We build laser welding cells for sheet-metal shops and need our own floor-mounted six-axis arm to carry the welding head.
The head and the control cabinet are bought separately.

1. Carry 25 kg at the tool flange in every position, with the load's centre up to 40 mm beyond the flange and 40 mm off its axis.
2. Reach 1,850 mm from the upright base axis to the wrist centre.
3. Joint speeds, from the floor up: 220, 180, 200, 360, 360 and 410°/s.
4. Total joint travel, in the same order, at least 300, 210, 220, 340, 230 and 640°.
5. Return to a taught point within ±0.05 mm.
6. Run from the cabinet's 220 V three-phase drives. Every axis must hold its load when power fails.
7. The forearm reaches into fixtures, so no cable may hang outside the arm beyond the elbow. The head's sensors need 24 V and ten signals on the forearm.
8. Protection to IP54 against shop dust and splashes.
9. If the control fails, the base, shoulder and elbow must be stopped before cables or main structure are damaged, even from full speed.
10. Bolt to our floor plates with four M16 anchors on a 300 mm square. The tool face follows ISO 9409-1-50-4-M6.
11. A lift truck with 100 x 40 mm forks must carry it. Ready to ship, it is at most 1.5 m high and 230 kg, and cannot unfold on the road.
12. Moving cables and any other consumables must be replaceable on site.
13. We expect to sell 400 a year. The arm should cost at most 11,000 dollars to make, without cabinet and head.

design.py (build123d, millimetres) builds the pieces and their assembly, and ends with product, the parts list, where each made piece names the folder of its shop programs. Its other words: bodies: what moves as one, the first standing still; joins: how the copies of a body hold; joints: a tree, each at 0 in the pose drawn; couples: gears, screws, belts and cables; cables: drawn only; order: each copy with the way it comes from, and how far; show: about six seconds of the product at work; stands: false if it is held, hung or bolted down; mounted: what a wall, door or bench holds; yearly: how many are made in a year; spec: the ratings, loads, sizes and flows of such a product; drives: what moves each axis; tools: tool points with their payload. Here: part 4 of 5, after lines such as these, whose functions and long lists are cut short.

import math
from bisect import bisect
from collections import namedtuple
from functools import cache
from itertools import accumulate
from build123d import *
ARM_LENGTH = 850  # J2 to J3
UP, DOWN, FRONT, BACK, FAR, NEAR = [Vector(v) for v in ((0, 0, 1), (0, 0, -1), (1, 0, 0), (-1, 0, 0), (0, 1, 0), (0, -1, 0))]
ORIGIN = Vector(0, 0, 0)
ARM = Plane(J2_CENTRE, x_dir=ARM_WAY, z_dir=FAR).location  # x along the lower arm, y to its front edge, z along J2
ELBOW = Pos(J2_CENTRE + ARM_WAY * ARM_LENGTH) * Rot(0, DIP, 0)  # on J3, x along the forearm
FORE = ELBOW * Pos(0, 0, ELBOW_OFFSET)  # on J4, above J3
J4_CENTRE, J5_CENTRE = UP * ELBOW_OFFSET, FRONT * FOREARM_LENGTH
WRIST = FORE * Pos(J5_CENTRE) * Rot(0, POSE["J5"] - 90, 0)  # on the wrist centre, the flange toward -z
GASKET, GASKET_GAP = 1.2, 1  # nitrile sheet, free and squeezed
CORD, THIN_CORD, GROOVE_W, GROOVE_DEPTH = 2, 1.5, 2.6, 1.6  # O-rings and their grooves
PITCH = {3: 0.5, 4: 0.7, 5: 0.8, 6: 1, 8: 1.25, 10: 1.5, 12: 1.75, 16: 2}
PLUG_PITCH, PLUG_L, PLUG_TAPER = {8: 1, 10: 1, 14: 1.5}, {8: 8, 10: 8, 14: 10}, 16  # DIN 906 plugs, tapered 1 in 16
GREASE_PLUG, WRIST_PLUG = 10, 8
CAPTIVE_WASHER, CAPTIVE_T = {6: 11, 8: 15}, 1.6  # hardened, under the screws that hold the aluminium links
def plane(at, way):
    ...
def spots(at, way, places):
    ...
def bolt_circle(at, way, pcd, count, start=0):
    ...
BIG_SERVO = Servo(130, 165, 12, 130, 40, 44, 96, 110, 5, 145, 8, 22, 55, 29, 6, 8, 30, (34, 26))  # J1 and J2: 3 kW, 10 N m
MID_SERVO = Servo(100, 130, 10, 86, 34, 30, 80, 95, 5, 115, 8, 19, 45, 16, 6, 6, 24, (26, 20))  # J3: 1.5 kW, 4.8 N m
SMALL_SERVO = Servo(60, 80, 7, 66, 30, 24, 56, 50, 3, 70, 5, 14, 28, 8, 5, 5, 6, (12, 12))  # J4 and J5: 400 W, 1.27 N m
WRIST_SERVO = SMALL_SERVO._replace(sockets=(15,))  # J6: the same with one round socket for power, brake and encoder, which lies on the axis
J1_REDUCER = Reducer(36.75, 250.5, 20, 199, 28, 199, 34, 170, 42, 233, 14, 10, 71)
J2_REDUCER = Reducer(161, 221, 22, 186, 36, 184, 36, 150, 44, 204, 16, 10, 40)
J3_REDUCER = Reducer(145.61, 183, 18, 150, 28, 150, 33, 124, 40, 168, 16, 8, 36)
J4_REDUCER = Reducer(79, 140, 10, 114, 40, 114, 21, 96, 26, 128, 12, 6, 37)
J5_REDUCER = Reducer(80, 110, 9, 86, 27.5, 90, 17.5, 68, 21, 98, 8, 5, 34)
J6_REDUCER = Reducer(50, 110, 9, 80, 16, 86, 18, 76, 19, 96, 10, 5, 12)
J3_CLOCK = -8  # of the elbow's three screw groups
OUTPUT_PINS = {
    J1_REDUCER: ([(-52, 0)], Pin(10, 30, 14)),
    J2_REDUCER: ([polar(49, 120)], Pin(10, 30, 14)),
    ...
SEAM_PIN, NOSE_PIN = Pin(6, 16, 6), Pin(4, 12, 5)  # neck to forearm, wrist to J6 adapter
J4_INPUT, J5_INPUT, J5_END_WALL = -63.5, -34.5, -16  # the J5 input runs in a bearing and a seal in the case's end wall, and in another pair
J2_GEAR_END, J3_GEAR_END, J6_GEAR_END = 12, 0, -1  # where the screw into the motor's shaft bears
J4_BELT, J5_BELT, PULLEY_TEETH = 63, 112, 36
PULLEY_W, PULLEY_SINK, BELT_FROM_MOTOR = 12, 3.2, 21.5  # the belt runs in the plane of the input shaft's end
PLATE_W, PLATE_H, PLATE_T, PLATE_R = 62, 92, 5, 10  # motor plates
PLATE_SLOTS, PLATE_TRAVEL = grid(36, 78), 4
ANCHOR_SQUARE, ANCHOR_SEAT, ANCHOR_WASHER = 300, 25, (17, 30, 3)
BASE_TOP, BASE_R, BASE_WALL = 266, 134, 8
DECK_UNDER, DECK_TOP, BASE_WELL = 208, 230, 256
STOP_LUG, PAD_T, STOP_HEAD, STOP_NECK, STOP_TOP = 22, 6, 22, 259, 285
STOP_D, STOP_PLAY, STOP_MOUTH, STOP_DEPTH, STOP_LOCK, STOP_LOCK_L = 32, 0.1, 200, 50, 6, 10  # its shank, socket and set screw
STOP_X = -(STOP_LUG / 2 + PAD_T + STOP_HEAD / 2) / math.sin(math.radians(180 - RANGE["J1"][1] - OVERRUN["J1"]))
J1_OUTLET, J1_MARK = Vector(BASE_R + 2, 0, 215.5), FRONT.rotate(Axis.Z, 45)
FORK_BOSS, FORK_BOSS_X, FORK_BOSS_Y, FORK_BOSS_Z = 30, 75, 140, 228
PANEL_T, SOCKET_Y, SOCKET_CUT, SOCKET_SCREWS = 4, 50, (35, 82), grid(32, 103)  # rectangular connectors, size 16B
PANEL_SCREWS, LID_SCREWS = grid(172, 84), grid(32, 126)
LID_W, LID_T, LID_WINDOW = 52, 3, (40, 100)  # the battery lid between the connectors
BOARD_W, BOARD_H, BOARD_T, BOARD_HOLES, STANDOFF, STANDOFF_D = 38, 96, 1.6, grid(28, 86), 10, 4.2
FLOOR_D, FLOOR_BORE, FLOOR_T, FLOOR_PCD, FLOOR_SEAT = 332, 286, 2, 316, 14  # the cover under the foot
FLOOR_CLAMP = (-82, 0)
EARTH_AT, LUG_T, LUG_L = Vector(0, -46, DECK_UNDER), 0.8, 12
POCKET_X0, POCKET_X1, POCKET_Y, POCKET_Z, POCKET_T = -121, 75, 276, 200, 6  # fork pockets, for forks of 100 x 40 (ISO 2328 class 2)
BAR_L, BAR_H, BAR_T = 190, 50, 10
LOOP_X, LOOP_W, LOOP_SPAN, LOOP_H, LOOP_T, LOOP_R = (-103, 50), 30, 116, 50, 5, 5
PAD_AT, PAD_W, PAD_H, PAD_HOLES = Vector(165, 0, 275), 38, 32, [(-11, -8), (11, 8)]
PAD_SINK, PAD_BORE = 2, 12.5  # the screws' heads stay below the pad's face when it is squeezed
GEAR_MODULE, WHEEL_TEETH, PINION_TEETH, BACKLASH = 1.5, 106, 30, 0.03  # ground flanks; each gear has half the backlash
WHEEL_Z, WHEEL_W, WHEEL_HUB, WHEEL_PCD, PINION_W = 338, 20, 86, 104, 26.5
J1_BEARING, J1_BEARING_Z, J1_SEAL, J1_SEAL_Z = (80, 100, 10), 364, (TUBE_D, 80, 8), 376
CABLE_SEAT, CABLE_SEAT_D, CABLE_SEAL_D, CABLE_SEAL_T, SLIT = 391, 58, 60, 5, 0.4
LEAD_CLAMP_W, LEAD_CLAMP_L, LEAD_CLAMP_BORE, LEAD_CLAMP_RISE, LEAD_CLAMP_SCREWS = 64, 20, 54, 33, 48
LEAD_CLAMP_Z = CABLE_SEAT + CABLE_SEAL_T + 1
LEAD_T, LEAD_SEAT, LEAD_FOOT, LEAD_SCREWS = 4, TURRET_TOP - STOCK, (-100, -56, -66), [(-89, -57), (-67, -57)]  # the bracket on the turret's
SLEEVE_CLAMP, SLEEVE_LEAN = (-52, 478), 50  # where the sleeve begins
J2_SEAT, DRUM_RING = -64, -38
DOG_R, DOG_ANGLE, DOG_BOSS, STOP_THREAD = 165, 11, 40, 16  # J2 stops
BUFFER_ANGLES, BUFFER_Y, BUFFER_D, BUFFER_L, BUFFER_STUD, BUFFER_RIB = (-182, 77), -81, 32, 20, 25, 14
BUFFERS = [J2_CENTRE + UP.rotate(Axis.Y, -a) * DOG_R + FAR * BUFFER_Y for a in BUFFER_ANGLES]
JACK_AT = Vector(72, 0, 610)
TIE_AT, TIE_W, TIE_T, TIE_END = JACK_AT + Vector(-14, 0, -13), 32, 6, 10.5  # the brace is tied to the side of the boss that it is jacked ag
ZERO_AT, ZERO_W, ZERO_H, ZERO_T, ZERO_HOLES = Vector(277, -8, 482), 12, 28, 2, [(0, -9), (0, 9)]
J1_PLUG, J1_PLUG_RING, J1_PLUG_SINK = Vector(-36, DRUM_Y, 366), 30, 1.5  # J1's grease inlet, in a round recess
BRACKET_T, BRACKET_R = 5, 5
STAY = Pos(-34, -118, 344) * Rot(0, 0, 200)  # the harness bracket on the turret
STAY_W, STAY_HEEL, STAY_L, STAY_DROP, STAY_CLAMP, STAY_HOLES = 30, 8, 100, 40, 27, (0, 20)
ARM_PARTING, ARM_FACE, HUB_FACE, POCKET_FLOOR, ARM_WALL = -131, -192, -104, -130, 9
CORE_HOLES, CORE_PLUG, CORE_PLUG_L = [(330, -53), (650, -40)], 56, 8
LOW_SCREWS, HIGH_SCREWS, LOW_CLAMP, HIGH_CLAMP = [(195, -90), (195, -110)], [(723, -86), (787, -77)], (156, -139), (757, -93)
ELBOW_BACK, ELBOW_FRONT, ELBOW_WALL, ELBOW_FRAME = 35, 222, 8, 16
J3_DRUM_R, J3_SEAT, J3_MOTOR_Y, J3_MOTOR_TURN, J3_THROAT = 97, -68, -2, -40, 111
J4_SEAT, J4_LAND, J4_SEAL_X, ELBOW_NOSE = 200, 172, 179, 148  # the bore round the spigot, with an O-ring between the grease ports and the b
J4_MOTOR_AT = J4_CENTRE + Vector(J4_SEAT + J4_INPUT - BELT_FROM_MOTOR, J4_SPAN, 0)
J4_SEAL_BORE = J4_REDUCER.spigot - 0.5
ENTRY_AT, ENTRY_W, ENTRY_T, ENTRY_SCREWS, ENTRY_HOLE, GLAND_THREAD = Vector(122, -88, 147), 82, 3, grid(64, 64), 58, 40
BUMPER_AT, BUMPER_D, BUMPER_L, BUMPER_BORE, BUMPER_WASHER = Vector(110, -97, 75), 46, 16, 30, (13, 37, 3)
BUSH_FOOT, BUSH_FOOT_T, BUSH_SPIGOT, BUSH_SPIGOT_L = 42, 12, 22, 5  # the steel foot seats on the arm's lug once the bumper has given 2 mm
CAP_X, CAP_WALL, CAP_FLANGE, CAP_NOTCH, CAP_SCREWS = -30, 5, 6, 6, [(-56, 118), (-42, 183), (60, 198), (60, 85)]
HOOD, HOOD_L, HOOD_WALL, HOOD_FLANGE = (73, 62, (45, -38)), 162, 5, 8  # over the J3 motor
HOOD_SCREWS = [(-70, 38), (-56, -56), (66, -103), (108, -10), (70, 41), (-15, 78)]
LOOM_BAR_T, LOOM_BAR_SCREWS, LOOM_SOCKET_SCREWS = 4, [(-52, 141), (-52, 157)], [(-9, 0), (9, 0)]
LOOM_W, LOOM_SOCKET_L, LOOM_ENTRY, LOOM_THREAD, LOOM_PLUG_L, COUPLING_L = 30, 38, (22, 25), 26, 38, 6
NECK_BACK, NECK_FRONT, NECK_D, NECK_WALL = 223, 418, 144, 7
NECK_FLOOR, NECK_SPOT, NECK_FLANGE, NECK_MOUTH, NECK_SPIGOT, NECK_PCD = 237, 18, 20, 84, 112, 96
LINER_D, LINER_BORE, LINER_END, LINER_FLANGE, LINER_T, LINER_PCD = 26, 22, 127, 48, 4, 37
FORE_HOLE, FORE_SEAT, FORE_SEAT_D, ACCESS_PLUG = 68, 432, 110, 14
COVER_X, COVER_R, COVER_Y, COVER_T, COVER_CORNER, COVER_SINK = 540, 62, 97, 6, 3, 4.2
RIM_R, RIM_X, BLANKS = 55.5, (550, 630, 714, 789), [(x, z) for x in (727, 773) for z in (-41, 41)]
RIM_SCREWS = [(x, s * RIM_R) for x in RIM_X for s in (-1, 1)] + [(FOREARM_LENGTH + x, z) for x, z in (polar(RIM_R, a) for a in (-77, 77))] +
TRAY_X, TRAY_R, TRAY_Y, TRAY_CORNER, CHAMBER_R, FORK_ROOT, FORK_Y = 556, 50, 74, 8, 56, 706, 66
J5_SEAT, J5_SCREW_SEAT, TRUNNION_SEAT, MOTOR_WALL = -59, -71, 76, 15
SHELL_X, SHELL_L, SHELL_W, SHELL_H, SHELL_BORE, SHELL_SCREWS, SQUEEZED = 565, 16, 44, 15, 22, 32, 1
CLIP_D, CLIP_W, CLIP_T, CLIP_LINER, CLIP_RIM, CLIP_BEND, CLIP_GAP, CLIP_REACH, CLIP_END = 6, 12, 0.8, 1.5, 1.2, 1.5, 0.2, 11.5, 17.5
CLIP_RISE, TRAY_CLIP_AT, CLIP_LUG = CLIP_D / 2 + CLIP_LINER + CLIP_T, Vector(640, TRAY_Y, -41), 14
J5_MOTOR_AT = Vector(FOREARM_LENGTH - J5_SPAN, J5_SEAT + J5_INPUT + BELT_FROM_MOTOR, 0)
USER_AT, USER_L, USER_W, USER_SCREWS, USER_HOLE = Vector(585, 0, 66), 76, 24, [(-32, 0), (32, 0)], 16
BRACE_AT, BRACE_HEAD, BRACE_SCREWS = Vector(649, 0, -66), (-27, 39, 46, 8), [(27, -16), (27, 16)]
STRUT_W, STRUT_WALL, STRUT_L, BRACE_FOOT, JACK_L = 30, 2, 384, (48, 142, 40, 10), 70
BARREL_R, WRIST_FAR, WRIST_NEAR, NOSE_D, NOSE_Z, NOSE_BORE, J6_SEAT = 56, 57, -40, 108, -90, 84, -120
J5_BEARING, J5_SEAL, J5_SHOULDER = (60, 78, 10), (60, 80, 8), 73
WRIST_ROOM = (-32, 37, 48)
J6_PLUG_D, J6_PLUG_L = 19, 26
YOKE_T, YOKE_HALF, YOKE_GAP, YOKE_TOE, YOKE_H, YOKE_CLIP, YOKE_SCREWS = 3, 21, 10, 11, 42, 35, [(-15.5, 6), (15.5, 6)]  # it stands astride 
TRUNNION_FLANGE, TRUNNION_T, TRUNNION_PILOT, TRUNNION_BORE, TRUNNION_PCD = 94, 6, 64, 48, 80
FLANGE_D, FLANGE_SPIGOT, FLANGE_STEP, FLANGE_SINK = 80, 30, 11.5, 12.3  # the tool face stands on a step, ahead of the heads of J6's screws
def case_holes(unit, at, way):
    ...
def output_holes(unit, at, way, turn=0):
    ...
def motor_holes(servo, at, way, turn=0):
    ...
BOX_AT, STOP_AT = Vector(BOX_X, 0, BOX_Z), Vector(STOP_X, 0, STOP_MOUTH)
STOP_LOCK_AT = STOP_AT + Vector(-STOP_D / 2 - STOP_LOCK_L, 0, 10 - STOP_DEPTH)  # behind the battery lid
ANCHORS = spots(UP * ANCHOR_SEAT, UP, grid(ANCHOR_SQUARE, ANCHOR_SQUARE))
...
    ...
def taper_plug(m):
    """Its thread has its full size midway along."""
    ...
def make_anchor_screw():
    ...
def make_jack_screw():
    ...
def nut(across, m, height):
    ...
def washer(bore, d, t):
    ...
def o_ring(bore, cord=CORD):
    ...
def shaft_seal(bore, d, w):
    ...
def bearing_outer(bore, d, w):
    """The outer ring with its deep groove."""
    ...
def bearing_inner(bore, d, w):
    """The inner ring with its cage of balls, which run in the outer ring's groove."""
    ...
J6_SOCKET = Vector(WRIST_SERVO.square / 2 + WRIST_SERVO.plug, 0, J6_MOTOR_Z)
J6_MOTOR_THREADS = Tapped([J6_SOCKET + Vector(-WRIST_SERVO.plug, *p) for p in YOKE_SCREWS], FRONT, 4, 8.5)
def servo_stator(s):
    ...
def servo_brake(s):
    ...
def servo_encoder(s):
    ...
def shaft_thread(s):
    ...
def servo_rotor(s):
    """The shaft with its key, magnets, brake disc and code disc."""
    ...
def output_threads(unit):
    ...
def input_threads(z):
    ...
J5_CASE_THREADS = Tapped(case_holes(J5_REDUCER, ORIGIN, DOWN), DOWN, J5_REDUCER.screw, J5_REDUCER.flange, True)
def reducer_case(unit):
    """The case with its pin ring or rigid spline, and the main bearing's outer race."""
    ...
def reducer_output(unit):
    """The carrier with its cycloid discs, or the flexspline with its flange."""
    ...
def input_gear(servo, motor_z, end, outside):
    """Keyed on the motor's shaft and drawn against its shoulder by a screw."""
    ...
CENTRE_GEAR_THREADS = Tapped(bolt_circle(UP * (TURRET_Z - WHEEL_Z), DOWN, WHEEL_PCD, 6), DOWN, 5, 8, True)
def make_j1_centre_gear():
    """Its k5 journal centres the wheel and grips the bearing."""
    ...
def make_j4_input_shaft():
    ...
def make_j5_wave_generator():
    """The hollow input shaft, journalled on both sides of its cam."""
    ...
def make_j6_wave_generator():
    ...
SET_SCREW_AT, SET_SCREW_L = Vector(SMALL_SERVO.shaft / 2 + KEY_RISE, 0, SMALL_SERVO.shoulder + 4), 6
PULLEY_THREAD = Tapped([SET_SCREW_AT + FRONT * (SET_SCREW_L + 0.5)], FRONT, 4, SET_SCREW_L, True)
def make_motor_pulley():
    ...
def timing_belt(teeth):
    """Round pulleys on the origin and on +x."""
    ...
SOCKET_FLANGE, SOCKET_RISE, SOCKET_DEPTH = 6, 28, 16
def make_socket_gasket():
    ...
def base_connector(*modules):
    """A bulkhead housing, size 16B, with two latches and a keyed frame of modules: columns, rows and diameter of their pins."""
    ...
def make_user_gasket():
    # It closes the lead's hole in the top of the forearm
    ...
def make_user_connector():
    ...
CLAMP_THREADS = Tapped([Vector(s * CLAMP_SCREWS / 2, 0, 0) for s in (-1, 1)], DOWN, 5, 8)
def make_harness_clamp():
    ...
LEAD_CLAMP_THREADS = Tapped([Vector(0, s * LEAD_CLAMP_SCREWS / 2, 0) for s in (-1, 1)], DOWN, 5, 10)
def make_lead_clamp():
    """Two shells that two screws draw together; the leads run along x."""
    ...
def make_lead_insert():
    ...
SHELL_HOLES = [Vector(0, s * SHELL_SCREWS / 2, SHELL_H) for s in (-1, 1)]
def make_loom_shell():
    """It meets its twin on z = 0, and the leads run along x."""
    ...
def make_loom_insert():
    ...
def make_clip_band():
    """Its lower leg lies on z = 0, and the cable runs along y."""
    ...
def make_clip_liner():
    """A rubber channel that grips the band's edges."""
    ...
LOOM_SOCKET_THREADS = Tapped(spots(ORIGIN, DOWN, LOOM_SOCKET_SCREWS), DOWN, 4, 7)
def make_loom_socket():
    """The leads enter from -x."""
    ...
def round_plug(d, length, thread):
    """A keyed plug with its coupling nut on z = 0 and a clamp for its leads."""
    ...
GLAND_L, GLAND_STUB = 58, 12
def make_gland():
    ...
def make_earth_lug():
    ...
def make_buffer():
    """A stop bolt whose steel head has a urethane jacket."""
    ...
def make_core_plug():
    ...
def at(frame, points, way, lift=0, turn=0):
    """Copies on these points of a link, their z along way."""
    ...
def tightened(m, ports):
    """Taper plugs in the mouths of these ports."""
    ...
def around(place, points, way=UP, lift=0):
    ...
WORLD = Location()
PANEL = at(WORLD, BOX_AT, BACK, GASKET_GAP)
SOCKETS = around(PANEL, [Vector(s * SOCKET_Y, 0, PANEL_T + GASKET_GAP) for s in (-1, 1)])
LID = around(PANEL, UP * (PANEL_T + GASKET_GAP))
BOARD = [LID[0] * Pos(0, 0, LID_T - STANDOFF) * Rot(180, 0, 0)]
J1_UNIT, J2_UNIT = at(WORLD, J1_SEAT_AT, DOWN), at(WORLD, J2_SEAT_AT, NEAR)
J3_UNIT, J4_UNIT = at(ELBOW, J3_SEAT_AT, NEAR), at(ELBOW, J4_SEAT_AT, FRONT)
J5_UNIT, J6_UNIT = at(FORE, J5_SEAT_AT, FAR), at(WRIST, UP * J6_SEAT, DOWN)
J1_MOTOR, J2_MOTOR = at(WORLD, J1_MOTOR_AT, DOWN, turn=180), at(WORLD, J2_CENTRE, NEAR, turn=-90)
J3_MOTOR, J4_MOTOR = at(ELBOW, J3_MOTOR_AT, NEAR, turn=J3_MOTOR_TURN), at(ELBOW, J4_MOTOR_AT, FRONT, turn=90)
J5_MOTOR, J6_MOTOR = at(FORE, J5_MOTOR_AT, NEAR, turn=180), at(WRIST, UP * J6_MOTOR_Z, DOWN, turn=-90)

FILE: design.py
J1_ROTOR = J1_MOTOR[0] * Rot(0, 0, 180 / PINION_TEETH)
J4_ROTOR = J4_MOTOR[0] * Rot(0, 0, 180 / PULLEY_TEETH)
ROTORS = {"J1": J1_ROTOR, "J2": J2_MOTOR[0], "J3": J3_MOTOR[0], "J4": J4_ROTOR, "J5": J5_MOTOR[0], "J6": J6_MOTOR[0]}
MOTORS = {"J1": (BIG_SERVO, J1_MOTOR), "J2": (BIG_SERVO, J2_MOTOR), "J3": (MID_SERVO, J3_MOTOR), "J4": (SMALL_SERVO, J4_MOTOR), "J5": (SMALL_SERVO, J5_MOTOR), "J6": (WRIST_SERVO, J6_MOTOR)}
UNITS = {"J1": (J1_REDUCER, J1_UNIT), "J2": (J2_REDUCER, J2_UNIT), "J3": (J3_REDUCER, J3_UNIT), "J4": (J4_REDUCER, J4_UNIT), "J5": (J5_REDUCER, J5_UNIT), "J6": (J6_REDUCER, J6_UNIT)}
PULLEYS = around(J4_UNIT, UP * J4_INPUT, DOWN) + around(J5_UNIT, UP * J5_INPUT, DOWN)
MOTOR_PLATES = at(ELBOW, J4_MOTOR_AT, FRONT) + at(FORE, J5_MOTOR_AT, NEAR)
WHEEL = [Pos(0, 0, WHEEL_Z)]
COVERS = [FORE * Plane((0, s * (COVER_Y + GASKET_GAP), 0), x_dir=FRONT, z_dir=FAR * s).location for s in (-1, 1)]
HOOD_SEAT = ELBOW * plane(J3_MOTOR_AT + FAR * GASKET_GAP, NEAR).location
ENTRY = at(ELBOW, ENTRY_AT, NEAR, GASKET_GAP)
BRACKETS = ARM * Pos(0, 0, ARM_FACE - BRACKET_T)
CLAMPS = [STAY * plane(Vector(STAY_L + BRACKET_T, 0, -STAY_CLAMP), FRONT).location] + at(BRACKETS, [Vector(LOW_CLAMP), Vector(HIGH_CLAMP)], DOWN)
SLEEVE_START = Plane((SLEEVE_CLAMP[0], -LEAD_CLAMP_RISE, SLEEVE_CLAMP[1]), x_dir=SLEEVE_WAY, z_dir=FAR).location
BASE_CLAMP = Pos(*FLOOR_CLAMP, FLOOR_SEAT - GASKET_GAP)
ROOF_CLAMP = Plane((0, -LEAD_CLAMP_RISE, LEAD_CLAMP_Z + LEAD_CLAMP_L / 2), x_dir=UP, z_dir=FAR).location
LEAD_INSERTS = [BASE_CLAMP * Plane((-LEAD_CLAMP_L / 2, 0, LEAD_CLAMP_RISE), x_dir=DOWN, z_dir=FRONT).location, Pos(0, 0, LEAD_CLAMP_Z)]
LOOM_SOCKET = at(ELBOW, J4_CENTRE + FRONT * ELBOW_BACK, FRONT)
SHELLS = [place for way in (NEAR, FAR) for place in at(FORE, FRONT * SHELL_X, way)]
LOOM_INSERT = at(FORE, FRONT * (SHELL_X - SHELL_L / 2), FRONT)
YOKE = at(WRIST, FAR * WRIST_SERVO.square / 2, FAR)
CLIPS = at(FORE, TRAY_CLIP_AT + UP * CLIP_REACH, FAR, turn=90) + around(YOKE, Vector(0, -CLIP_RISE, YOKE_CLIP), FAR)
STOP_PADS = [place for s in (-1, 1) for place in at(WORLD, PAD_AT, FAR * s, STOP_LUG / 2)]
TOOL = around(J6_UNIT, UP * J6_REDUCER.output_h)
BRACE = FORE * Pos(BRACE_AT + DOWN * BRACE_HEAD[3])
BRACE_FOOT_Z = (BRACE * Pos(0, 0, -STRUT_L)).position.Z
SEALING_WASHER = (5.3, 10, 1)
BLANKED = around(COVERS, on_arm(BLANKS, COVER_T)) + [place for p, way in HOOD_VENTS for place in at(HOOD_SEAT, p, way)]
SQUEEZE = (GASKET_GAP - GASKET) / 2

PLACES = {
    "Base": [WORLD],
    "Anchor washer": at(WORLD, ANCHORS, UP),
    "Anchor screw": at(WORLD, ANCHORS, UP, ANCHOR_WASHER[2]),
    "J1 cable tube": [WORLD],
    "Stop pin": [Pos(STOP_X, 0)],
    "Stop pin screw": at(WORLD, STOP_LOCK_AT, BACK, -STOP_PLAY / 2),
    "Connector gasket": at(WORLD, BOX_AT, BACK, SQUEEZE),
    "Connector plate": PANEL,
    "Connector plate screw": around(PANEL, spots(UP * PANEL_T, UP, PANEL_SCREWS)),
    "Socket gasket": around(SOCKETS, DOWN * (GASKET + SQUEEZE)),
    "Power connector": SOCKETS[:1],
    "Signal connector": SOCKETS[1:],
    "Base connector screw": around(SOCKETS, spots(UP * SOCKET_FLANGE, UP, SOCKET_SCREWS)),
    "Battery gasket": around(PANEL, UP * (PANEL_T + SQUEEZE)),
    "Battery lid": LID,
    "Battery lid screw": around(LID, spots(UP * LID_T, UP, LID_SCREWS)),
    "Standoff": around(LID, spots(UP * LID_T, UP, BOARD_HOLES), DOWN),
    "Battery board": BOARD,
    "Board screw": around(BOARD, spots(UP * BOARD_T, UP, BOARD_HOLES)),
    "Pocket plate": [Pos((POCKET_X0 + POCKET_X1) / 2, s * (POCKET_Y + FORK_BOSS_Y + BAR_T) / 2, POCKET_Z) for s in (-1, 1)],
    "Pocket bar": [Plane((0, s * FORK_BOSS_Y, POCKET_Z + BAR_H / 2), x_dir=BACK * s, z_dir=FAR * s).location for s in (-1, 1)],
    "Pocket loop": [Pos(x, s * (POCKET_Y - 3 - LOOP_SPAN / 2), POCKET_Z + POCKET_T) for s in (-1, 1) for x in LOOP_X],
    "Pocket screw": [place for s, points in FORK_BOSSES.items() for place in at(WORLD, points, FAR * s, BAR_T)],
    "J1 output screw": at(WORLD, output_holes(J1_REDUCER, UP * DECK_UNDER, DOWN), DOWN),
    "Deck plug": at(WORLD, DECK_HOLES.points, UP),
    "Base gasket": [Pos(0, 0, FLOOR_SEAT - GASKET_GAP + SQUEEZE)],
    "Base cover": [Pos(0, 0, FLOOR_SEAT - GASKET_GAP - FLOOR_T)],
    "Base cover screw": at(WORLD, spots(UP * FLOOR_SEAT, DOWN, FLOOR_SCREWS), DOWN, GASKET_GAP + FLOOR_T),
    "Base clamp screw": at(BASE_CLAMP, LEAD_CLAMP_THREADS.points, DOWN, FLOOR_T + SEALING_WASHER[2]),
    "Earth lug": at(WORLD, EARTH_AT, DOWN, turn=180),
    "Earth screw": at(WORLD, EARTH_AT, DOWN, LUG_T),
    "Turret": [WORLD],
    "J1 seal": [Pos(0, 0, J1_SEAL_Z + J1_SEAL[2]) * Rot(180, 0, 0)],
    "J1 bearing outer ring": [Pos(0, 0, J1_BEARING_Z)],
    "J1 bearing inner ring": [Pos(0, 0, J1_BEARING_Z)],
    "J1 wheel": WHEEL,
    "J1 wheel screw": around(WHEEL, WHEEL_SCREWS),
    "J1 pinion": [J1_ROTOR * Pos(0, 0, BIG_SERVO.shoulder)],
    "J1 pinion washer": [J1_ROTOR * Pos(0, 0, BIG_SERVO.shoulder + PINION_W)],
    "J1 shaft screw": [J1_ROTOR * Pos(0, 0, BIG_SERVO.shoulder + PINION_W + 3)],
    "Stop pad": STOP_PADS,
    "Stop pad screw": around(STOP_PADS, spots(UP * (PAD_T - PAD_SINK), UP, PAD_HOLES)),
    "Buffer": at(WORLD, BUFFERS, NEAR),
    "Zero plate": at(WORLD, ZERO_AT, FRONT),
    "Zero plate screw": at(WORLD, spots(ZERO_AT, FRONT, ZERO_HOLES), FRONT, ZERO_T),
    "Grease plug": tightened(GREASE_PLUG, at(WORLD, J1_PLUG, NEAR, -J1_PLUG_SINK) + at(WORLD, J2_PLUG, FAR) + at(ARM, ARM_OUTLETS, DOWN, -POCKET_FLOOR) + at(ELBOW, J3_PLUG, FAR)
                             + [place for p, way in J4_PLUGS for place in at(ELBOW, p, way)] + at(WORLD, J1_OUTLET, FRONT, BASE_R - J1_OUTLET.X)),
    "Cable seal": [Pos(0, 0, CABLE_SEAT)],
    "Lead bracket": [WORLD],
    "Lead clamp": [BASE_CLAMP, ROOF_CLAMP],
    "Lead insert": LEAD_INSERTS,
    "Turret bracket": [STAY],
    "Bracket screw": at(STAY, [FRONT * x for x in STAY_HOLES], UP, BRACKET_T) + at(BRACKETS, on_arm(LOW_SCREWS + HIGH_SCREWS, 0), DOWN)
    + at(WORLD, LEAD_HOLES, UP, LEAD_T) + at(ELBOW, LOOM_BAR_HOLES, BACK, LOOM_BAR_T),
    "Harness clamp": CLAMPS + [SLEEVE_START],
    "Clamp screw": around(CLAMPS, CLAMP_THREADS.points, DOWN, BRACKET_T) + at(SLEEVE_START, CLAMP_THREADS.points, DOWN, LEAD_T) + at(ROOF_CLAMP, LEAD_CLAMP_THREADS.points, DOWN, LEAD_T),
    "J2 shaft screw": around(J2_UNIT, UP * J2_GEAR_END),
    "Lower arm": [ARM],
    "Core plug": at(ARM, on_arm(CORE_HOLES, HUB_FACE - CORE_PLUG_L), UP),
    "Stop screw": at(ARM, on_arm([DOG], HUB_FACE), UP),
    "J2 output screw": at(ARM, J2_ARM_SCREWS, DOWN),
    "J3 output screw": at(ARM, J3_ARM_SCREWS, DOWN),
    "Shoulder bracket": [BRACKETS],
    "Elbow bracket": [BRACKETS],
    "Elbow": [ELBOW],
    "J3 shaft screw": around(J3_UNIT, UP * J3_GEAR_END),
    "Motor gasket": [HOOD_SEAT * Pos(0, 0, SQUEEZE)],
    "Motor cover": [HOOD_SEAT],
    "Motor cover screw": at(HOOD_SEAT, on_arm(HOOD_SCREWS, -HOOD_FLANGE), DOWN),
    "Elbow gasket": at(ELBOW, FRONT * CAP_FACE, FRONT, SQUEEZE),
    "Elbow cover": [ELBOW],
    "Elbow cover screw": at(ELBOW, CAP_HOLES, BACK, GASKET_GAP + CAP_FLANGE),
    "Harness gasket": at(ELBOW, ENTRY_AT, NEAR, SQUEEZE),
    "Harness plate": ENTRY,
    "Harness plate screw": around(ENTRY, spots(UP * ENTRY_T, UP, ENTRY_SCREWS)),
    "Gland": around(ENTRY, UP * ENTRY_T),
    "Gland nut": around(ENTRY, ORIGIN, DOWN),
    "Bumper": at(ELBOW, BUMPER_AT, NEAR, BUSH_FOOT_T),
    "Bumper bush": at(ELBOW, BUMPER_AT, NEAR),
    "Bumper washer": at(ELBOW, BUMPER_AT, NEAR, BUSH_TOP),
    "Bumper screw": at(ELBOW, BUMPER_AT, NEAR, BUSH_TOP + BUMPER_WASHER[2]),
    "Loom bar": at(ELBOW, FRONT * ELBOW_BACK, FRONT, -LOOM_BAR_T),
    "Loom socket": LOOM_SOCKET,
    "Loom socket screw": around(LOOM_SOCKET, LOOM_SOCKET_THREADS.points, DOWN, LOOM_BAR_T),
    "Loom plug": around(LOOM_SOCKET, UP * LOOM_SOCKET_L),
    "Motor plate": MOTOR_PLATES,
    "Motor plate screw": around(MOTOR_PLATES[:1], on_arm(PLATE_SLOTS, 0), DOWN) + around(MOTOR_PLATES[1:], on_arm(PLATE_SLOTS, PLATE_T)),
    "Motor pulley": [J4_ROTOR, J5_MOTOR[0]],
    "Pulley set screw": around([J4_ROTOR, J5_MOTOR[0]], SET_SCREW_AT, FRONT, SET_SCREW_L),
    "Reducer pulley": PULLEYS,
    "Pulley screw": around(PULLEYS, PULLEY_SCREWS, UP, -PULLEY_SINK),
    "J4 belt": around(J4_UNIT, UP * J4_INPUT),
    "J5 belt": [MOTOR_PLATES[1] * Pos(0, 0, BELT_FROM_MOTOR)],
    "J4 spigot O-ring": at(ELBOW, J4_CENTRE + FRONT * J4_SEAL_X, FRONT),
    "Neck": [FORE],
    "J4 output screw": at(FORE, output_holes(J4_REDUCER, FRONT * NECK_FLOOR, FRONT), FRONT),
    "J4 cable tube": at(FORE, ORIGIN, FRONT),
    "J4 tube screw": at(FORE, LINER_SCREWS(NECK_FLOOR + LINER_T), FRONT),

    "Neck O-ring": at(FORE, FRONT * NECK_FRONT, FRONT, -GROOVE_DEPTH / 2),
    "Forearm": [FORE],
    "Forearm screw": at(FORE, NECK_TOP_SCREWS(FORE_SEAT), FRONT),
    "Seam dowel": at(FORE, SEAM_PIN_AT, FRONT, SEAM_PIN.out - SEAM_PIN.length),
    "Loom shell": SHELLS,
    "Loom insert": LOOM_INSERT,
    "Loom shell screw": around(SHELLS[1:], SHELL_HOLES),
    "Cable clip band": CLIPS,
    "Cable clip liner": CLIPS,
    "Cable clip screw": around(CLIPS, Vector(CLIP_REACH, 0, 2 * CLIP_T + CLIP_GAP)),
    "Cable yoke": YOKE,
    "Cable yoke screw": around(YOKE, on_arm(YOKE_SCREWS, YOKE_T)),
    "Access plug": tightened(ACCESS_PLUG, at(FORE, NECK_TOP_SCREWS(FORK_ROOT), FRONT)),
    "User gasket": at(FORE, USER_AT, UP, SQUEEZE),
    "User connector": at(FORE, USER_AT, UP, GASKET_GAP),
    "User connector screw": at(FORE, spots(USER_AT, UP, USER_SCREWS), UP, GASKET_GAP + 4),
    "Side gasket": [place * Pos(0, 0, SQUEEZE - GASKET_GAP) for place in COVERS],
    "Side cover": COVERS,
    "Side cover screw": around(COVERS, on_arm(RIM_SCREWS, COVER_T - COVER_SINK)),
    "Blanking washer": BLANKED + at(BASE_CLAMP, LEAD_CLAMP_THREADS.points, DOWN, FLOOR_T),
    "Blanking screw": around(BLANKED, UP * SEALING_WASHER[2]),
    "Trunnion O-ring": at(FORE, J5_CENTRE + FAR * TRUNNION_SEAT, FAR, -GROOVE_DEPTH / 2),
    "Trunnion": at(FORE, J5_CENTRE, FAR),
    "Trunnion screw": at(FORE, bolt_circle(J5_CENTRE + FAR * TRUNNION_SEAT, FAR, TRUNNION_PCD, 4, 45), FAR, TRUNNION_T),
    "Wrist housing": [WRIST],
    "J5 output screw": at(WRIST, output_holes(J5_REDUCER, FAR * WRIST_ROOM[0], FAR), FAR),
    "J5 bearing outer ring": at(WRIST, FAR * J5_BEARING_Y, FAR),
    "J5 bearing inner ring": at(WRIST, FAR * J5_BEARING_Y, FAR),
    "J5 seal": at(WRIST, FAR * WRIST_FAR, NEAR),
    "Wrist O-ring": at(WRIST, UP * NOSE_Z, DOWN, -GROOVE_DEPTH * THIN_CORD / CORD / 2),
    "J6 adapter": [WRIST],
    "Nose dowel": at(WRIST, NOSE_PIN_AT, DOWN, NOSE_PIN.out - NOSE_PIN.length),
    "Wrist grease plug": tightened(WRIST_PLUG, [place for p, way in J6_PORTS for place in at(WRIST, p, way, -0.2)]),
    "J6 plug": around(J6_MOTOR, J6_SOCKET, FRONT, -COUPLING_L),
    "J6 shaft screw": around(J6_UNIT, UP * J6_GEAR_END),
    "Tool flange": TOOL,
    "J6 output screw": around(TOOL, FLANGE_SCREWS, UP, -FLANGE_SINK),
    "Brace head": [BRACE],
    "Brace strut": [BRACE * Rot(180, 0, 0)],
    "Brace foot": [Pos(0, 0, BRACE_FOOT_Z - BRACE_FOOT[3])],
    "Brace tie": at(WORLD, TIE_AT, BACK),
    "Brace tie screw": at(WORLD, TIE_AT, BACK, TIE_T),
    "Brace screw": at(BRACE, on_arm(BRACE_SCREWS, 0), DOWN),
    "Jack screw": [Pos(JACK_AT + UP * JACK_L)],
    "Jack nut": [Pos(JACK_AT.X, 0, BRACE_FOOT_Z)],
}
for axis, (servo, place) in MOTORS.items():
    PLACES |= {f"{axis} motor {part}": place for part in ("stator", "brake", "encoder")}
    PLACES[f"{axis} motor rotor"] = [ROTORS[axis]]
    PLACES[f"{axis} motor screw"] = around(place, motor_holes(servo, DOWN * servo.flange, DOWN), DOWN)
    PLACES[f"{axis} motor O-ring"] = around(place, DOWN * GROOVE_DEPTH / 2)
for axis, (unit, place) in UNITS.items():
    PLACES |= {f"{axis} reducer {part}": place for part in ("case", "output", "input")}
    PLACES[f"{axis} case screw"] = around(place, case_holes(unit, UP * unit.flange, UP))
    PLACES[f"{axis} reducer O-ring"] = around(place, UP * GROOVE_DEPTH / 2)
PLACES["J2 reducer output"] = at(ARM, UP * J2_SEAT, DOWN)
PLACES["J3 reducer output"] = [ARM * Pos(ARM_LENGTH, 0, J3_SEAT) * Rot(0, 0, J3_CLOCK) * Rot(180, 0, 0)]
PLACES["J5 reducer output"] = at(WRIST, FAR * J5_SEAT, FAR)
PLACES["J5 case screw"] = around(J5_UNIT, J5_CASE_THREADS.points, DOWN, J5_SEAT - J5_SCREW_SEAT)
PLACES["J3 motor O-ring"] = at(ELBOW, J3_MOTOR_AT, NEAR, GROOVE_DEPTH * THIN_CORD / CORD / 2)
for axis, (unit, place) in UNITS.items():
    places, pin = OUTPUT_PINS[unit]
    way, lift = (UP, -pin.out) if axis == "J5" else (DOWN, pin.out - pin.length)  # that of J5 is driven through the wrist's wall
    PLACES[f"{axis} dowel"] = around(PLACES[f"{axis} reducer output"], spots(UP * unit.output_h, UP, places), way, lift)
for axis in ("J2", "J3", "J6"):
    PLACES[f"{axis} reducer input"] = [ROTORS[axis] * Pos(0, 0, (UNITS[axis][1][0].position - ROTORS[axis].position).length)]

CAP_SCREWS_USED = {
    "Connector plate screw": (5, 12), "Base connector screw": (4, 12), "Battery lid screw": (5, 16), "Board screw": (3, 6), "Earth screw": (5, 8), "Base cover screw": (5, 10), "Base clamp screw": (5, 12),
    "Pocket screw": (12, 25), "J1 output screw": (12, 35), "J1 case screw": (10, 35), "J1 shaft screw": (8, 16), "J1 motor screw": (8, 25),
    "Zero plate screw": (3, 8), "Bracket screw": (5, 12), "Clamp screw": (5, 12), "Stop screw": (STOP_THREAD, BUFFER_STUD),
    "J2 case screw": (10, 35), "J2 shaft screw": (8, 35), "J2 motor screw": (8, 25),
    "J3 case screw": (8, 35), "J3 shaft screw": (6, 30), "J3 motor screw": (8, 25),
    "Motor cover screw": (5, 20), "Elbow cover screw": (5, 16), "Harness plate screw": (5, 12), "Bumper screw": (12, 60), "Loom socket screw": (4, 10),
    "Loom shell screw": (5, 40), "Cable clip screw": (5, 10), "Cable yoke screw": (4, 10),
    "Motor plate screw": (4, 12), "Pulley screw": (3, 8), "J4 case screw": (6, 25), "J4 motor screw": (5, 12),
    "J4 tube screw": (4, 12), "User connector screw": (4, 12), "Side cover screw": (4, 12), "Trunnion screw": (5, 16),
    "J5 case screw": (5, 20), "J5 motor screw": (5, 12), "J6 case screw": (5, 50), "J6 output screw": (5, 12), "J6 shaft screw": (5, 12), "J6 motor screw": (5, 16),
    "Brace screw": (6, 20), "Brace tie screw": (8, 20),
}
WASHER_SCREWS_USED = {"J2 output screw": (8, 30), "J3 output screw": (8, 30), "J4 output screw": (8, 25), "Forearm screw": (6, 35)}
DOWELS_USED = {f"{axis} dowel": OUTPUT_PINS[unit][1] for axis, (unit, place) in UNITS.items()} | {"Seam dowel": SEAM_PIN, "Nose dowel": NOSE_PIN}


def copies(name, shape=None):
    """Every copy of a piece in its place; without a shape it is a cap screw."""
    shape = shape or cap_screw(*CAP_SCREWS_USED[name])
    return [place * shape for place in PLACES[name]]


if __name__ == "__main__":
    assembly = Compound(children=[
        *copies("Base", make_base()),  # Base
        *copies("Base gasket", make_base_gasket()),  # Base gasket
        *copies("Base cover", make_base_cover()),  # Base cover
        *copies("J1 cable tube", make_j1_cable_tube()),  # J1 cable tube
        *copies("Connector gasket", make_connector_gasket()),  # Connector gasket
        *copies("Connector plate", make_connector_plate()),  # Connector plate
        *copies("Battery gasket", make_battery_gasket()),  # Battery gasket
        *copies("Battery lid", make_battery_lid()),  # Battery lid
        *copies("Battery board", make_battery_board()),  # Battery board
        *copies("Pocket plate", make_pocket_plate()),  # Pocket plate
        *copies("Pocket bar", make_pocket_bar()),  # Pocket bar
        *copies("Pocket loop", make_pocket_loop()),  # Pocket loop
        *copies("Turret", make_turret()),  # Turret
        *copies("J1 wheel", make_j1_wheel()),  # J1 wheel
        *copies("J1 pinion", make_j1_pinion()),  # J1 pinion
        *copies("Stop pad", make_stop_pad()),  # Stop pad
        *copies("Zero plate", make_zero_plate()),  # Zero plate
        *copies("Cable seal", make_cable_seal()),  # Cable seal
        *copies("Lead bracket", make_lead_bracket()),  # Lead bracket
        *copies("Turret bracket", make_turret_bracket()),  # Turret bracket
        *copies("Lower arm", make_lower_arm()),  # Lower arm
        *copies("Shoulder bracket", make_shoulder_bracket()),  # Shoulder bracket
        *copies("Elbow bracket", make_elbow_bracket()),  # Elbow bracket
        *copies("Elbow", make_elbow()),  # Elbow
        *copies("Motor gasket", make_motor_gasket()),  # Motor gasket
        *copies("Motor cover", make_motor_cover()),  # Motor cover
        *copies("Elbow gasket", make_elbow_gasket()),  # Elbow gasket
        *copies("Elbow cover", make_elbow_cover()),  # Elbow cover
        *copies("Harness gasket", make_harness_gasket()),  # Harness gasket
        *copies("Harness plate", make_harness_plate()),  # Harness plate
        *copies("Bumper", make_bumper()),  # Bumper
        *copies("Bumper bush", make_bumper_bush()),  # Bumper bush
        *copies("Loom bar", make_loom_bar()),  # Loom bar
        *copies("Motor plate", make_motor_plate()),  # Motor plate
        *copies("Reducer pulley", make_reducer_pulley()),  # Reducer pulley
        *copies("Neck", make_neck()),  # Neck
        *copies("J4 cable tube", make_j4_cable_tube()),  # J4 cable tube
        *copies("Forearm", make_forearm()),  # Forearm
        *copies("Side gasket", make_side_gasket()),  # Side gasket
        *copies("Side cover", make_side_cover()),  # Side cover
        *copies("Trunnion", make_trunnion()),  # Trunnion
        *copies("Wrist housing", make_wrist_housing()),  # Wrist housing
        *copies("J6 adapter", make_j6_adapter()),  # J6 adapter
        *copies("Tool flange", make_tool_flange()),  # Tool flange
        *copies("Brace head", make_brace_head()),  # Brace head
        *copies("Brace strut", make_brace_strut()),  # Brace strut
        *copies("Brace foot", make_brace_foot()),  # Brace foot
        *copies("Brace tie", make_brace_tie()),  # Brace tie
        *copies("Stop pin", make_stop_pin()),  # Stop pin
        *copies("Cable yoke", make_cable_yoke()),  # Cable yoke
        *copies("J1 motor stator", servo_stator(BIG_SERVO)),  # J1 motor stator
        *copies("J1 motor brake", servo_brake(BIG_SERVO)),  # J1 motor brake
        *copies("J1 motor encoder", servo_encoder(BIG_SERVO)),  # J1 motor encoder
        *copies("J1 motor rotor", servo_rotor(BIG_SERVO)),  # J1 motor rotor
        *copies("J1 reducer case", reducer_case(J1_REDUCER)),  # J1 reducer case
        *copies("J1 reducer output", reducer_output(J1_REDUCER)),  # J1 reducer output
        *copies("J1 reducer input", make_j1_centre_gear()),  # J1 reducer input
        *copies("J1 reducer O-ring", o_ring(J1_REDUCER.spigot)),  # J1 reducer O-ring
        *copies("J1 motor O-ring", o_ring(BIG_SERVO.pilot)),  # J1 motor O-ring
        *copies("J2 motor stator", servo_stator(BIG_SERVO)),  # J2 motor stator
        *copies("J2 motor brake", servo_brake(BIG_SERVO)),  # J2 motor brake
        *copies("J2 motor encoder", servo_encoder(BIG_SERVO)),  # J2 motor encoder
        *copies("J2 motor rotor", servo_rotor(BIG_SERVO)),  # J2 motor rotor
        *copies("J2 reducer case", reducer_case(J2_REDUCER)),  # J2 reducer case
        *copies("J2 reducer output", reducer_output(J2_REDUCER)),  # J2 reducer output
        *copies("J2 reducer input", input_gear(BIG_SERVO, J2_SEAT, J2_GEAR_END, None)),  # J2 reducer input
        *copies("J2 reducer O-ring", o_ring(J2_REDUCER.spigot)),  # J2 reducer O-ring
        *copies("J2 motor O-ring", o_ring(BIG_SERVO.pilot)),  # J2 motor O-ring
        *copies("J3 motor stator", servo_stator(MID_SERVO)),  # J3 motor stator
        *copies("J3 motor brake", servo_brake(MID_SERVO)),  # J3 motor brake
        *copies("J3 motor encoder", servo_encoder(MID_SERVO)),  # J3 motor encoder
        *copies("J3 motor rotor", servo_rotor(MID_SERVO)),  # J3 motor rotor
        *copies("J3 reducer case", reducer_case(J3_REDUCER)),  # J3 reducer case
        *copies("J3 reducer output", reducer_output(J3_REDUCER)),  # J3 reducer output
        *copies("J3 reducer input", input_gear(MID_SERVO, J3_SEAT - J3_MOTOR_Y, J3_GEAR_END, None)),  # J3 reducer input
        *copies("J3 reducer O-ring", o_ring(J3_REDUCER.spigot)),  # J3 reducer O-ring
        *copies("J3 motor O-ring", o_ring(MID_SERVO.pilot, THIN_CORD)),  # J3 motor O-ring
        *copies("J4 motor stator", servo_stator(SMALL_SERVO)),  # J4 motor stator
        *copies("J4 motor brake", servo_brake(SMALL_SERVO)),  # J4 motor brake
        *copies("J4 motor encoder", servo_encoder(SMALL_SERVO)),  # J4 motor encoder
        *copies("J4 motor rotor", servo_rotor(SMALL_SERVO)),  # J4 motor rotor
        *copies("J4 reducer case", reducer_case(J4_REDUCER)),  # J4 reducer case
        *copies("J4 reducer output", reducer_output(J4_REDUCER)),  # J4 reducer output
        *copies("J4 reducer input", make_j4_input_shaft()),  # J4 reducer input
        *copies("J4 reducer O-ring", o_ring(J4_REDUCER.spigot)),  # J4 reducer O-ring
        *copies("J4 spigot O-ring", o_ring(J4_SEAL_BORE)),  # J4 spigot O-ring
        *copies("J5 motor stator", servo_stator(SMALL_SERVO)),  # J5 motor stator
        *copies("J5 motor brake", servo_brake(SMALL_SERVO)),  # J5 motor brake
        *copies("J5 motor encoder", servo_encoder(SMALL_SERVO)),  # J5 motor encoder
        *copies("J5 motor rotor", servo_rotor(SMALL_SERVO)),  # J5 motor rotor
        *copies("J5 reducer case", reducer_case(J5_REDUCER)),  # J5 reducer case
        *copies("J5 reducer output", reducer_output(J5_REDUCER)),  # J5 reducer output
        *copies("J5 reducer input", make_j5_wave_generator()),  # J5 reducer input
        *copies("J5 reducer O-ring", o_ring(J5_REDUCER.spigot)),  # J5 reducer O-ring
        *copies("J6 motor stator", servo_stator(WRIST_SERVO)),  # J6 motor stator
        *copies("J6 motor brake", servo_brake(WRIST_SERVO)),  # J6 motor brake
        *copies("J6 motor encoder", servo_encoder(WRIST_SERVO)),  # J6 motor encoder
        *copies("J6 motor rotor", servo_rotor(WRIST_SERVO)),  # J6 motor rotor
        *copies("J6 reducer case", reducer_case(J6_REDUCER)),  # J6 reducer case
        *copies("J6 reducer output", reducer_output(J6_REDUCER)),  # J6 reducer output
        *copies("J6 reducer input", make_j6_wave_generator()),  # J6 reducer input
        *copies("J6 reducer O-ring", o_ring(J6_REDUCER.spigot)),  # J6 reducer O-ring
        *copies("J6 motor O-ring", o_ring(SMALL_SERVO.pilot)),  # J6 motor O-ring
        *copies("J1 bearing outer ring", bearing_outer(*J1_BEARING)),  # J1 bearing outer ring
        *copies("J1 bearing inner ring", bearing_inner(*J1_BEARING)),  # J1 bearing inner ring
        *copies("J1 seal", shaft_seal(*J1_SEAL)),  # J1 seal
        *copies("J5 bearing outer ring", bearing_outer(*J5_BEARING)),  # J5 bearing outer ring
        *copies("J5 bearing inner ring", bearing_inner(*J5_BEARING)),  # J5 bearing inner ring
        *copies("J5 seal", shaft_seal(*J5_SEAL)),  # J5 seal
        *copies("Motor pulley", make_motor_pulley()),  # Motor pulley
        *copies("Pulley set screw", set_screw(4, SET_SCREW_L)),  # Pulley set screw
        *copies("J4 belt", timing_belt(J4_BELT)),  # J4 belt
        *copies("J5 belt", timing_belt(J5_BELT)),  # J5 belt
        *copies("Socket gasket", make_socket_gasket()),  # Socket gasket
        *copies("Power connector", base_connector((3, 1, 4), (3, 1, 4), (3, 1, 4), (4, 3, 1.6))),  # Power connector
        *copies("Signal connector", base_connector(*[(6, 3, 1.6)] * 4)),  # Signal connector
        *copies("Neck O-ring", o_ring(NECK_SPIGOT)),  # Neck O-ring
        *copies("Trunnion O-ring", o_ring(TRUNNION_PILOT)),  # Trunnion O-ring
        *copies("Wrist O-ring", o_ring(NOSE_BORE, THIN_CORD)),  # Wrist O-ring
        *copies("Deck plug", set_screw(10, 10)),  # Deck plug
        *copies("Blanking washer", washer(*SEALING_WASHER)),  # Blanking washer
        *copies("User gasket", make_user_gasket()),  # User gasket
        *copies("User connector", make_user_connector()),  # User connector
        *copies("Harness clamp", make_harness_clamp()),  # Harness clamp
        *copies("Lead clamp", make_lead_clamp()),  # Lead clamp
        *copies("Lead insert", make_lead_insert()),  # Lead insert
        *copies("Loom socket", make_loom_socket()),  # Loom socket
        *copies("Loom plug", round_plug(LOOM_W, LOOM_PLUG_L, LOOM_THREAD)),  # Loom plug
        *copies("Loom shell", make_loom_shell()),  # Loom shell
        *copies("Loom insert", make_loom_insert()),  # Loom insert
        *copies("Cable clip band", make_clip_band()),  # Cable clip band
        *copies("Cable clip liner", make_clip_liner()),  # Cable clip liner
        *copies("J6 plug", round_plug(J6_PLUG_D, J6_PLUG_L, WRIST_SERVO.sockets[0])),  # J6 plug
        *copies("Gland", make_gland()),  # Gland
        *copies("Gland nut", nut(46, GLAND_THREAD, 5)),  # Gland nut
        *copies("Earth lug", make_earth_lug()),  # Earth lug
        *copies("Buffer", make_buffer()),  # Buffer
        *copies("Core plug", make_core_plug()),  # Core plug
        *copies("Standoff", washer(3, STANDOFF_D, STANDOFF)),  # Standoff
        *copies("Anchor washer", washer(*ANCHOR_WASHER)),  # Anchor washer
        *copies("Anchor screw", make_anchor_screw()),  # Anchor screw
        *copies("J1 pinion washer", washer(9, 28, 3)),  # J1 pinion washer
        *copies("Bumper washer", washer(*BUMPER_WASHER)),  # Bumper washer
        *copies("J1 dowel", dowel(DOWELS_USED["J1 dowel"])),  # J1 dowel
        *copies("J2 dowel", dowel(DOWELS_USED["J2 dowel"])),  # J2 dowel
        *copies("J3 dowel", dowel(DOWELS_USED["J3 dowel"])),  # J3 dowel
        *copies("J4 dowel", dowel(DOWELS_USED["J4 dowel"])),  # J4 dowel
        *copies("J5 dowel", dowel(DOWELS_USED["J5 dowel"])),  # J5 dowel
        *copies("J6 dowel", dowel(DOWELS_USED["J6 dowel"])),  # J6 dowel
        *copies("Seam dowel", dowel(DOWELS_USED["Seam dowel"])),  # Seam dowel
        *copies("Nose dowel", dowel(DOWELS_USED["Nose dowel"])),  # Nose dowel
        *copies("Grease plug", taper_plug(GREASE_PLUG)),  # Grease plug
        *copies("Access plug", taper_plug(ACCESS_PLUG)),  # Access plug
        *copies("Wrist grease plug", taper_plug(WRIST_PLUG)),  # Wrist grease plug
        *copies("Stop pin screw", set_screw(STOP_LOCK, STOP_LOCK_L)),  # Stop pin screw
        *copies("Stop pad screw", sunk_screw(16)),  # Stop pad screw
        *copies("J1 wheel screw", sunk_screw(30)),  # J1 wheel screw
        *copies("J5 output screw", sunk_screw(16)),  # J5 output screw
        *copies("Blanking screw", button_screw(6)),  # Blanking screw
        *copies("Jack screw", make_jack_screw()),  # Jack screw
        *copies("Jack nut", nut(18, 12, 10.8)),  # Jack nut
        *copies("Connector plate screw"),  # Connector plate screw
        *copies("Base connector screw"),  # Base connector screw
        *copies("Battery lid screw"),  # Battery lid screw
        *copies("Board screw"),  # Board screw
        *copies("Earth screw"),  # Earth screw
        *copies("Base cover screw"),  # Base cover screw
        *copies("Base clamp screw"),  # Base clamp screw
        *copies("Pocket screw"),  # Pocket screw
        *copies("J1 output screw"),  # J1 output screw
        *copies("J1 case screw"),  # J1 case screw
        *copies("J1 shaft screw"),  # J1 shaft screw
        *copies("J1 motor screw"),  # J1 motor screw
        *copies("Zero plate screw"),  # Zero plate screw
        *copies("Bracket screw"),  # Bracket screw
        *copies("Clamp screw"),  # Clamp screw
        *copies("Stop screw"),  # Stop screw
        *copies("J2 case screw"),  # J2 case screw
        *copies("J2 output screw", washer_screw(*WASHER_SCREWS_USED["J2 output screw"])),  # J2 output screw
        *copies("J2 shaft screw"),  # J2 shaft screw
        *copies("J2 motor screw"),  # J2 motor screw
        *copies("J3 case screw"),  # J3 case screw
        *copies("J3 output screw", washer_screw(*WASHER_SCREWS_USED["J3 output screw"])),  # J3 output screw
        *copies("J3 shaft screw"),  # J3 shaft screw
        *copies("J3 motor screw"),  # J3 motor screw
        *copies("Motor cover screw"),  # Motor cover screw
        *copies("Elbow cover screw"),  # Elbow cover screw
        *copies("Harness plate screw"),  # Harness plate screw
        *copies("Bumper screw"),  # Bumper screw
        *copies("Loom socket screw"),  # Loom socket screw
        *copies("Loom shell screw"),  # Loom shell screw
        *copies("Cable clip screw"),  # Cable clip screw
        *copies("Cable yoke screw"),  # Cable yoke screw
        *copies("Motor plate screw"),  # Motor plate screw
        *copies("Pulley screw"),  # Pulley screw
        *copies("J4 case screw"),  # J4 case screw
        *copies("J4 output screw", washer_screw(*WASHER_SCREWS_USED["J4 output screw"])),  # J4 output screw
        *copies("J4 motor screw"),  # J4 motor screw
        *copies("J4 tube screw"),  # J4 tube screw
        *copies("Forearm screw", washer_screw(*WASHER_SCREWS_USED["Forearm screw"])),  # Forearm screw
        *copies("User connector screw"),  # User connector screw
        *copies("Side cover screw"),  # Side cover screw
        *copies("Trunnion screw"),  # Trunnion screw
        *copies("J5 case screw"),  # J5 case screw
        *copies("J5 motor screw"),  # J5 motor screw
        *copies("J6 case screw"),  # J6 case screw
        *copies("J6 output screw"),  # J6 output screw
        *copies("J6 shaft screw"),  # J6 shaft screw
        *copies("J6 motor screw"),  # J6 motor screw
        *copies("Brace screw"),  # Brace screw
        *copies("Brace tie screw"),  # Brace tie screw
    ])


# ================================================================ product
GREY, ZINC, BLACK = "#b4c0c8 paint", "zinc steel", "black paint"
IRON, CAST_AL, AL, STEEL, NITRILE = "ductile iron", "aluminium A356", "aluminium 6061-T6", "mild steel S235", "rubber NBR"  # the foundry tempers A356 to T6
MADE = [
    (IRON, GREY, ["Base", "Turret"]),
    (CAST_AL, GREY, ["Lower arm", "Elbow", "Elbow cover", "Motor cover", "Neck", "Forearm", "Wrist housing"]),
    (AL, GREY, ["Side cover", "J6 adapter"]),
    (AL, "anodised aluminium", ["Reducer pulley", "J4 cable tube"]),
    (STEEL, ZINC, ["Base cover", "Connector plate", "Battery lid", "Harness plate", "Motor plate", "Turret bracket", "Lead bracket", "Loom bar", "Shoulder bracket", "Elbow bracket", "Brace head", "Brace strut", "Brace foot", "Brace tie", "Cable yoke"]),
    (STEEL, BLACK, ["Pocket plate", "Pocket bar", "Pocket loop"]),
    ("structural steel S355", "blackened steel", ["Stop pin"]),
    ("stainless steel 304", "stainless steel", ["Zero plate"]),
    ("steel C45", "ground steel", ["J1 cable tube"]),
    ("steel C45", "nickel", ["Trunnion", "Tool flange"]),
    ("free-cutting steel 11SMnPb30", ZINC, ["Bumper bush"]),
    ("case-hardening steel 16MnCr5", "grey steel", ["J1 wheel", "J1 pinion"]),
    ("TPU", "#c4c87c plastic", ["Bumper", "Stop pad"]),
    (NITRILE, "black rubber", ["Base gasket", "Connector gasket", "Battery gasket", "Cable seal", "Motor gasket", "Elbow gasket", "Harness gasket", "Side gasket"]),
    ("FR4", "green", ["Battery board"]),
]
SERVO_NAMES = {
    BIG_SERVO: ("AC servo motor 130 frame, 220 V 3 kW, 10 N m, 5000 rpm, with oil seal, shouldered shaft, thermal protector, 24 V brake and 23-bit absolute encoder", (5500, 1700, 400, 2300)),
    MID_SERVO: ("AC servo motor 100 frame, 220 V 1.5 kW, 4.8 N m, 5000 rpm, with oil seal, shouldered shaft, thermal protector, 24 V brake and 23-bit absolute encoder", (2900, 900, 250, 1150)),
    SMALL_SERVO: ("AC servo motor 60 frame, 220 V 400 W, 1.27 N m, 6000 rpm, with oil seal, shouldered shaft, thermal protector, 24 V brake and 23-bit absolute encoder", (850, 350, 100, 300)),
    WRIST_SERVO: ("AC servo motor 60 frame, 220 V 400 W, 1.27 N m, 6000 rpm, with oil seal, shouldered shaft, thermal protector, 24 V brake, 23-bit absolute encoder, one hybrid socket M15 and two M4 holes for a cable clamp", (850, 350, 100, 300)),
}
REDUCER_NAMES = {
    "J1": ("cycloidal reducer, hollow, size 120C, 36.75 to 1, 1176 N m, with main bearings for 3920 N m and centre gear", (7700, 10400, 1400)),
    "J2": ("cycloidal reducer, size 125N, 161 to 1, 1225 N m, with main bearings and input gear", (5400, 8200, 300)),
    "J3": ("cycloidal reducer, size 60N, 145.61 to 1, 600 N m, with main bearings and input gear", (3100, 5600, 200)),
    "J4": ("cycloidal reducer, hollow shaft, size 140, 79 to 1, 268 N m, with crossed roller bearing for 1160 N m (2320 momentary), input bearings, shaft seals and two grease ports", (2100, 2800, 400)),
    "J5": ("strain wave reducer, closed hollow-shaft unit 25, full length, 80 to 1, 63 N m, with crossed roller bearing, two input bearings and shaft seals, greased for life", (1250, 500, 300)),
    "J6": ("strain wave reducer, unit 25, 50 to 1, 39 N m, with crossed roller bearing", (750, 530, 220)),
}


def bought(name, material, finish, grams, threads=None):
    return {"bought": name, "material": material, "finish": finish, "grams": grams} | ({"threads": threads} if threads else {})


def male(d, pitch, length):
    return [{"male": True, "d": d, "pitch": pitch, "from": [0, 0, 0], "to": [0, 0, -length]}]


def screw_plug(m, grams):
    name = f"taper screw plug DIN906 M{m}x{PLUG_PITCH[m]}, steel, hexagon socket {m // 2}"
    return bought(name, STEEL, "blackened steel", grams, [thread | {"taper": f"1:{PLUG_TAPER}"} for thread in male(m, PLUG_PITCH[m], PLUG_L[m])])


def coupling(outside, d, end, way):
    """The fine thread of a plug's nut or of its socket."""
    return [{"male": outside, "d": d, "pitch": 1, "from": list(end), "to": list(end + way * COUPLING_L)}]


PIECES = {name: {"folder": name.lower().replace(" ", "_"), "material": material, "finish": finish} for material, finish, names in MADE for name in names}
# Cap screws are class 12.9, bright ones in zinc flake. All screws are set in thread locker, which also seals those that pass through a wall,
# taper plugs have sealing tape, and flange sealant closes the face of each reducer's output and the seat of the J5 case round its screws; none of these is drawn
PIECES |= {name: {"bought": f"ISO4762 M{m}x{length}", "finish": ZINC} for name, (m, length) in CAP_SCREWS_USED.items()}
for name, (m, length) in WASHER_SCREWS_USED.items():
    PIECES[name] = bought(f"socket cap screw M{m} x {length}, class 12.9, with captive hardened washer {CAPTIVE_WASHER[m]} x {CAPTIVE_T}, ISO 10644", "steel", ZINC, {6: 10, 8: 18}[m], male(m, PITCH[m], length - CAPTIVE_T))
for name, pin in DOWELS_USED.items():
    PIECES[name] = bought(f"hardened dowel pin {pin.d} m6 x {pin.length}, steel, ISO 8734", "hardened steel, 60 HRC", "ground steel", round(0.00617 * pin.d**2 * pin.length, 1))
for name in ("Pocket screw", "Brace screw", "J6 case screw", "Side cover screw"):
    PIECES[name]["finish"] = "blackened steel"
PIECES["Brace foot"]["threads"] = BRACE_FOOT_CUTS[0].threads()
for name in ("J2 output screw", "J3 output screw", "J2 case screw", "J3 case screw"):
    PIECES[name]["finish"] = GREY
for axis, (servo, place) in MOTORS.items():
    name, grams = SERVO_NAMES[servo]
    for part, finish, g in zip(("stator", "brake", "encoder", "rotor"), (BLACK, "dark grey paint", "black plastic", "bright steel"), grams):
        PIECES[f"{axis} motor {part}"] = bought(name, "steel", finish, g, shaft_thread(servo).threads() if part == "rotor" else None)
    if axis not in ("J4", "J5"):
        PIECES[f"{axis} motor O-ring"] = {"bought": f"ORING {servo.pilot}x{THIN_CORD if servo is MID_SERVO else CORD}"}
PIECES["J6 motor brake"]["threads"] = coupling(True, WRIST_SERVO.sockets[0], J6_SOCKET, BACK) + J6_MOTOR_THREADS.threads()

for axis, (unit, place) in UNITS.items():
    name, grams = REDUCER_NAMES[axis]
    inputs = {"J1": CENTRE_GEAR_THREADS, "J4": input_threads(J4_INPUT), "J5": input_threads(J5_INPUT)}.get(axis)
    PIECES[f"{axis} reducer case"] = bought(name, "alloy steel", "blackened steel" if axis == "J6" else "grey steel", grams[0], J5_CASE_THREADS.threads() if axis == "J5" else None)
    PIECES[f"{axis} reducer output"] = bought(name, "bearing steel", "bright steel", grams[1], output_threads(unit).threads())
    PIECES[f"{axis} reducer input"] = bought(name, "alloy steel", "ground steel", grams[2], inputs and inputs.threads())
    PIECES[f"{axis} reducer O-ring"] = {"bought": f"ORING {unit.spigot}x{CORD}"}
for axis, bearing, seal, grams in (("J1", J1_BEARING, J1_SEAL, 75), ("J5", J5_BEARING, J5_SEAL, 52)):
    PIECES |= {f"{axis} bearing {part} ring": bought("thin section bearing {} x {} x {}, radial, clearance C3".format(*bearing), "bearing steel", "ground steel", grams) for part in ("outer", "inner")}
    PIECES[f"{axis} seal"] = bought("rotary shaft seal {} x {} x {}, type A, nbr".format(*seal), "rubber", "black rubber", 35)
GLAND_NAME = "nickel-plated brass conduit gland M40 x 1.5 for sleeve 40, with a slit sealing insert of nine holes"
CLIP_NAME = f"P-clip {CLIP_D} mm, band {CLIP_W} wide, rubber-lined steel, M5"
PIECES |= {
    "Motor pulley": bought("timing pulley HTD 5M, 36 teeth, 9 mm belt, bore 14, keyway", "aluminium", "anodised aluminium", 85, PULLEY_THREAD.threads()),
    "Pulley set screw": {"bought": f"ISO4026 M4x{SET_SCREW_L}"},
    "J4 belt": bought("timing belt round-tooth 5 mm, 9 wide, endless, 315 long, 63 teeth", "rubber", "black rubber", 10) | {"flexible": True},
    "J5 belt": bought("timing belt round-tooth 5 mm, 9 wide, endless, 560 long, 112 teeth", "rubber", "black rubber", 17) | {"flexible": True},
    "Socket gasket": bought("flange gasket for a bulkhead housing, size 16B, nbr", "rubber", "black rubber", 3),
    "Power connector": bought("heavy-duty rectangular connector, size 16B, bulkhead housing with latches, keyed frame with earth, three crimp modules of 3 pins 690 V 40 A and one of 12 pins 250 V 10 A", "aluminium", "dark grey paint", 300),
    "Signal connector": bought("heavy-duty rectangular connector, size 16B, bulkhead housing with latches, keyed frame with earth, four crimp modules of 18 pins 160 V 10 A", "aluminium", "dark grey paint", 260),
    "J4 spigot O-ring": {"bought": f"ORING {J4_SEAL_BORE}x{CORD}"},
    "Neck O-ring": {"bought": f"ORING {NECK_SPIGOT}x{CORD}"},
    "Trunnion O-ring": {"bought": f"ORING {TRUNNION_PILOT}x{CORD}"},
    "Wrist O-ring": {"bought": f"ORING {NOSE_BORE}x{THIN_CORD}"},
    "Deck plug": {"bought": "ISO4026 M10x10"},
    "Blanking washer": {"bought": "NYLON M5"},
    "User gasket": bought("flange gasket for a sealed rectangular connector of 12 pins, nbr", "rubber", "black rubber", 2),
    "User connector": bought("sealed rectangular connector with latched cap, 12 pins, 24 V 2 A", "aluminium", "bright aluminium", 60),
    "Harness clamp": bought("hinged conduit clamp, size 40, with two M5 inserts", "PA6", "black plastic", 30, CLAMP_THREADS.threads()),
    "Lead clamp": bought("split block cable clamp, bore 54, with its two clamping screws and two M5 inserts", "PA6", "black plastic", 60, LEAD_CLAMP_THREADS.threads()),
    "Lead insert": bought("slit multi-hole strain relief insert 55 x 20, nitrile, for six leads", "rubber", "black rubber", 40),
    "Loom socket": bought("keyed round hybrid socket M26, side-entry housing with lead clamp and two M4 inserts, 12 pins 250 V 10 A and 28 signal pins", "aluminium", "nickel", 70,
                          LOOM_SOCKET_THREADS.threads() + coupling(True, LOOM_THREAD, UP * LOOM_SOCKET_L, UP)),
    "Loom plug": bought("keyed round hybrid plug M26 with lead clamp, 12 pins 250 V 10 A and 28 signal pins", "aluminium", "nickel", 45, coupling(False, LOOM_THREAD, ORIGIN, UP)),
    "Loom shell": bought(f"half shell of a block cable clamp, bore {SHELL_BORE}, {SHELL_L} wide, for two M5", "PA6", "black plastic", 8),
    "Loom insert": bought(f"slit multi-hole strain relief insert {SHELL_BORE + SQUEEZED} x {SHELL_L}, nitrile, for four leads", "rubber", "black rubber", 6),
    "Cable clip band": bought(CLIP_NAME, "zinc steel", ZINC, 4.4),
    "Cable clip liner": bought(CLIP_NAME, "rubber", "black rubber", 0.7) | {"flexible": True},
    "J6 plug": bought("keyed round hybrid plug M15 with cable clamp, 6 pins 250 V 10 A and 8 signal pins", "brass", "nickel", 25, coupling(False, WRIST_SERVO.sockets[0], ORIGIN, UP)),
    "Gland": bought(GLAND_NAME, "brass", "nickel", 240, male(GLAND_THREAD, 1.5, GLAND_STUB)),
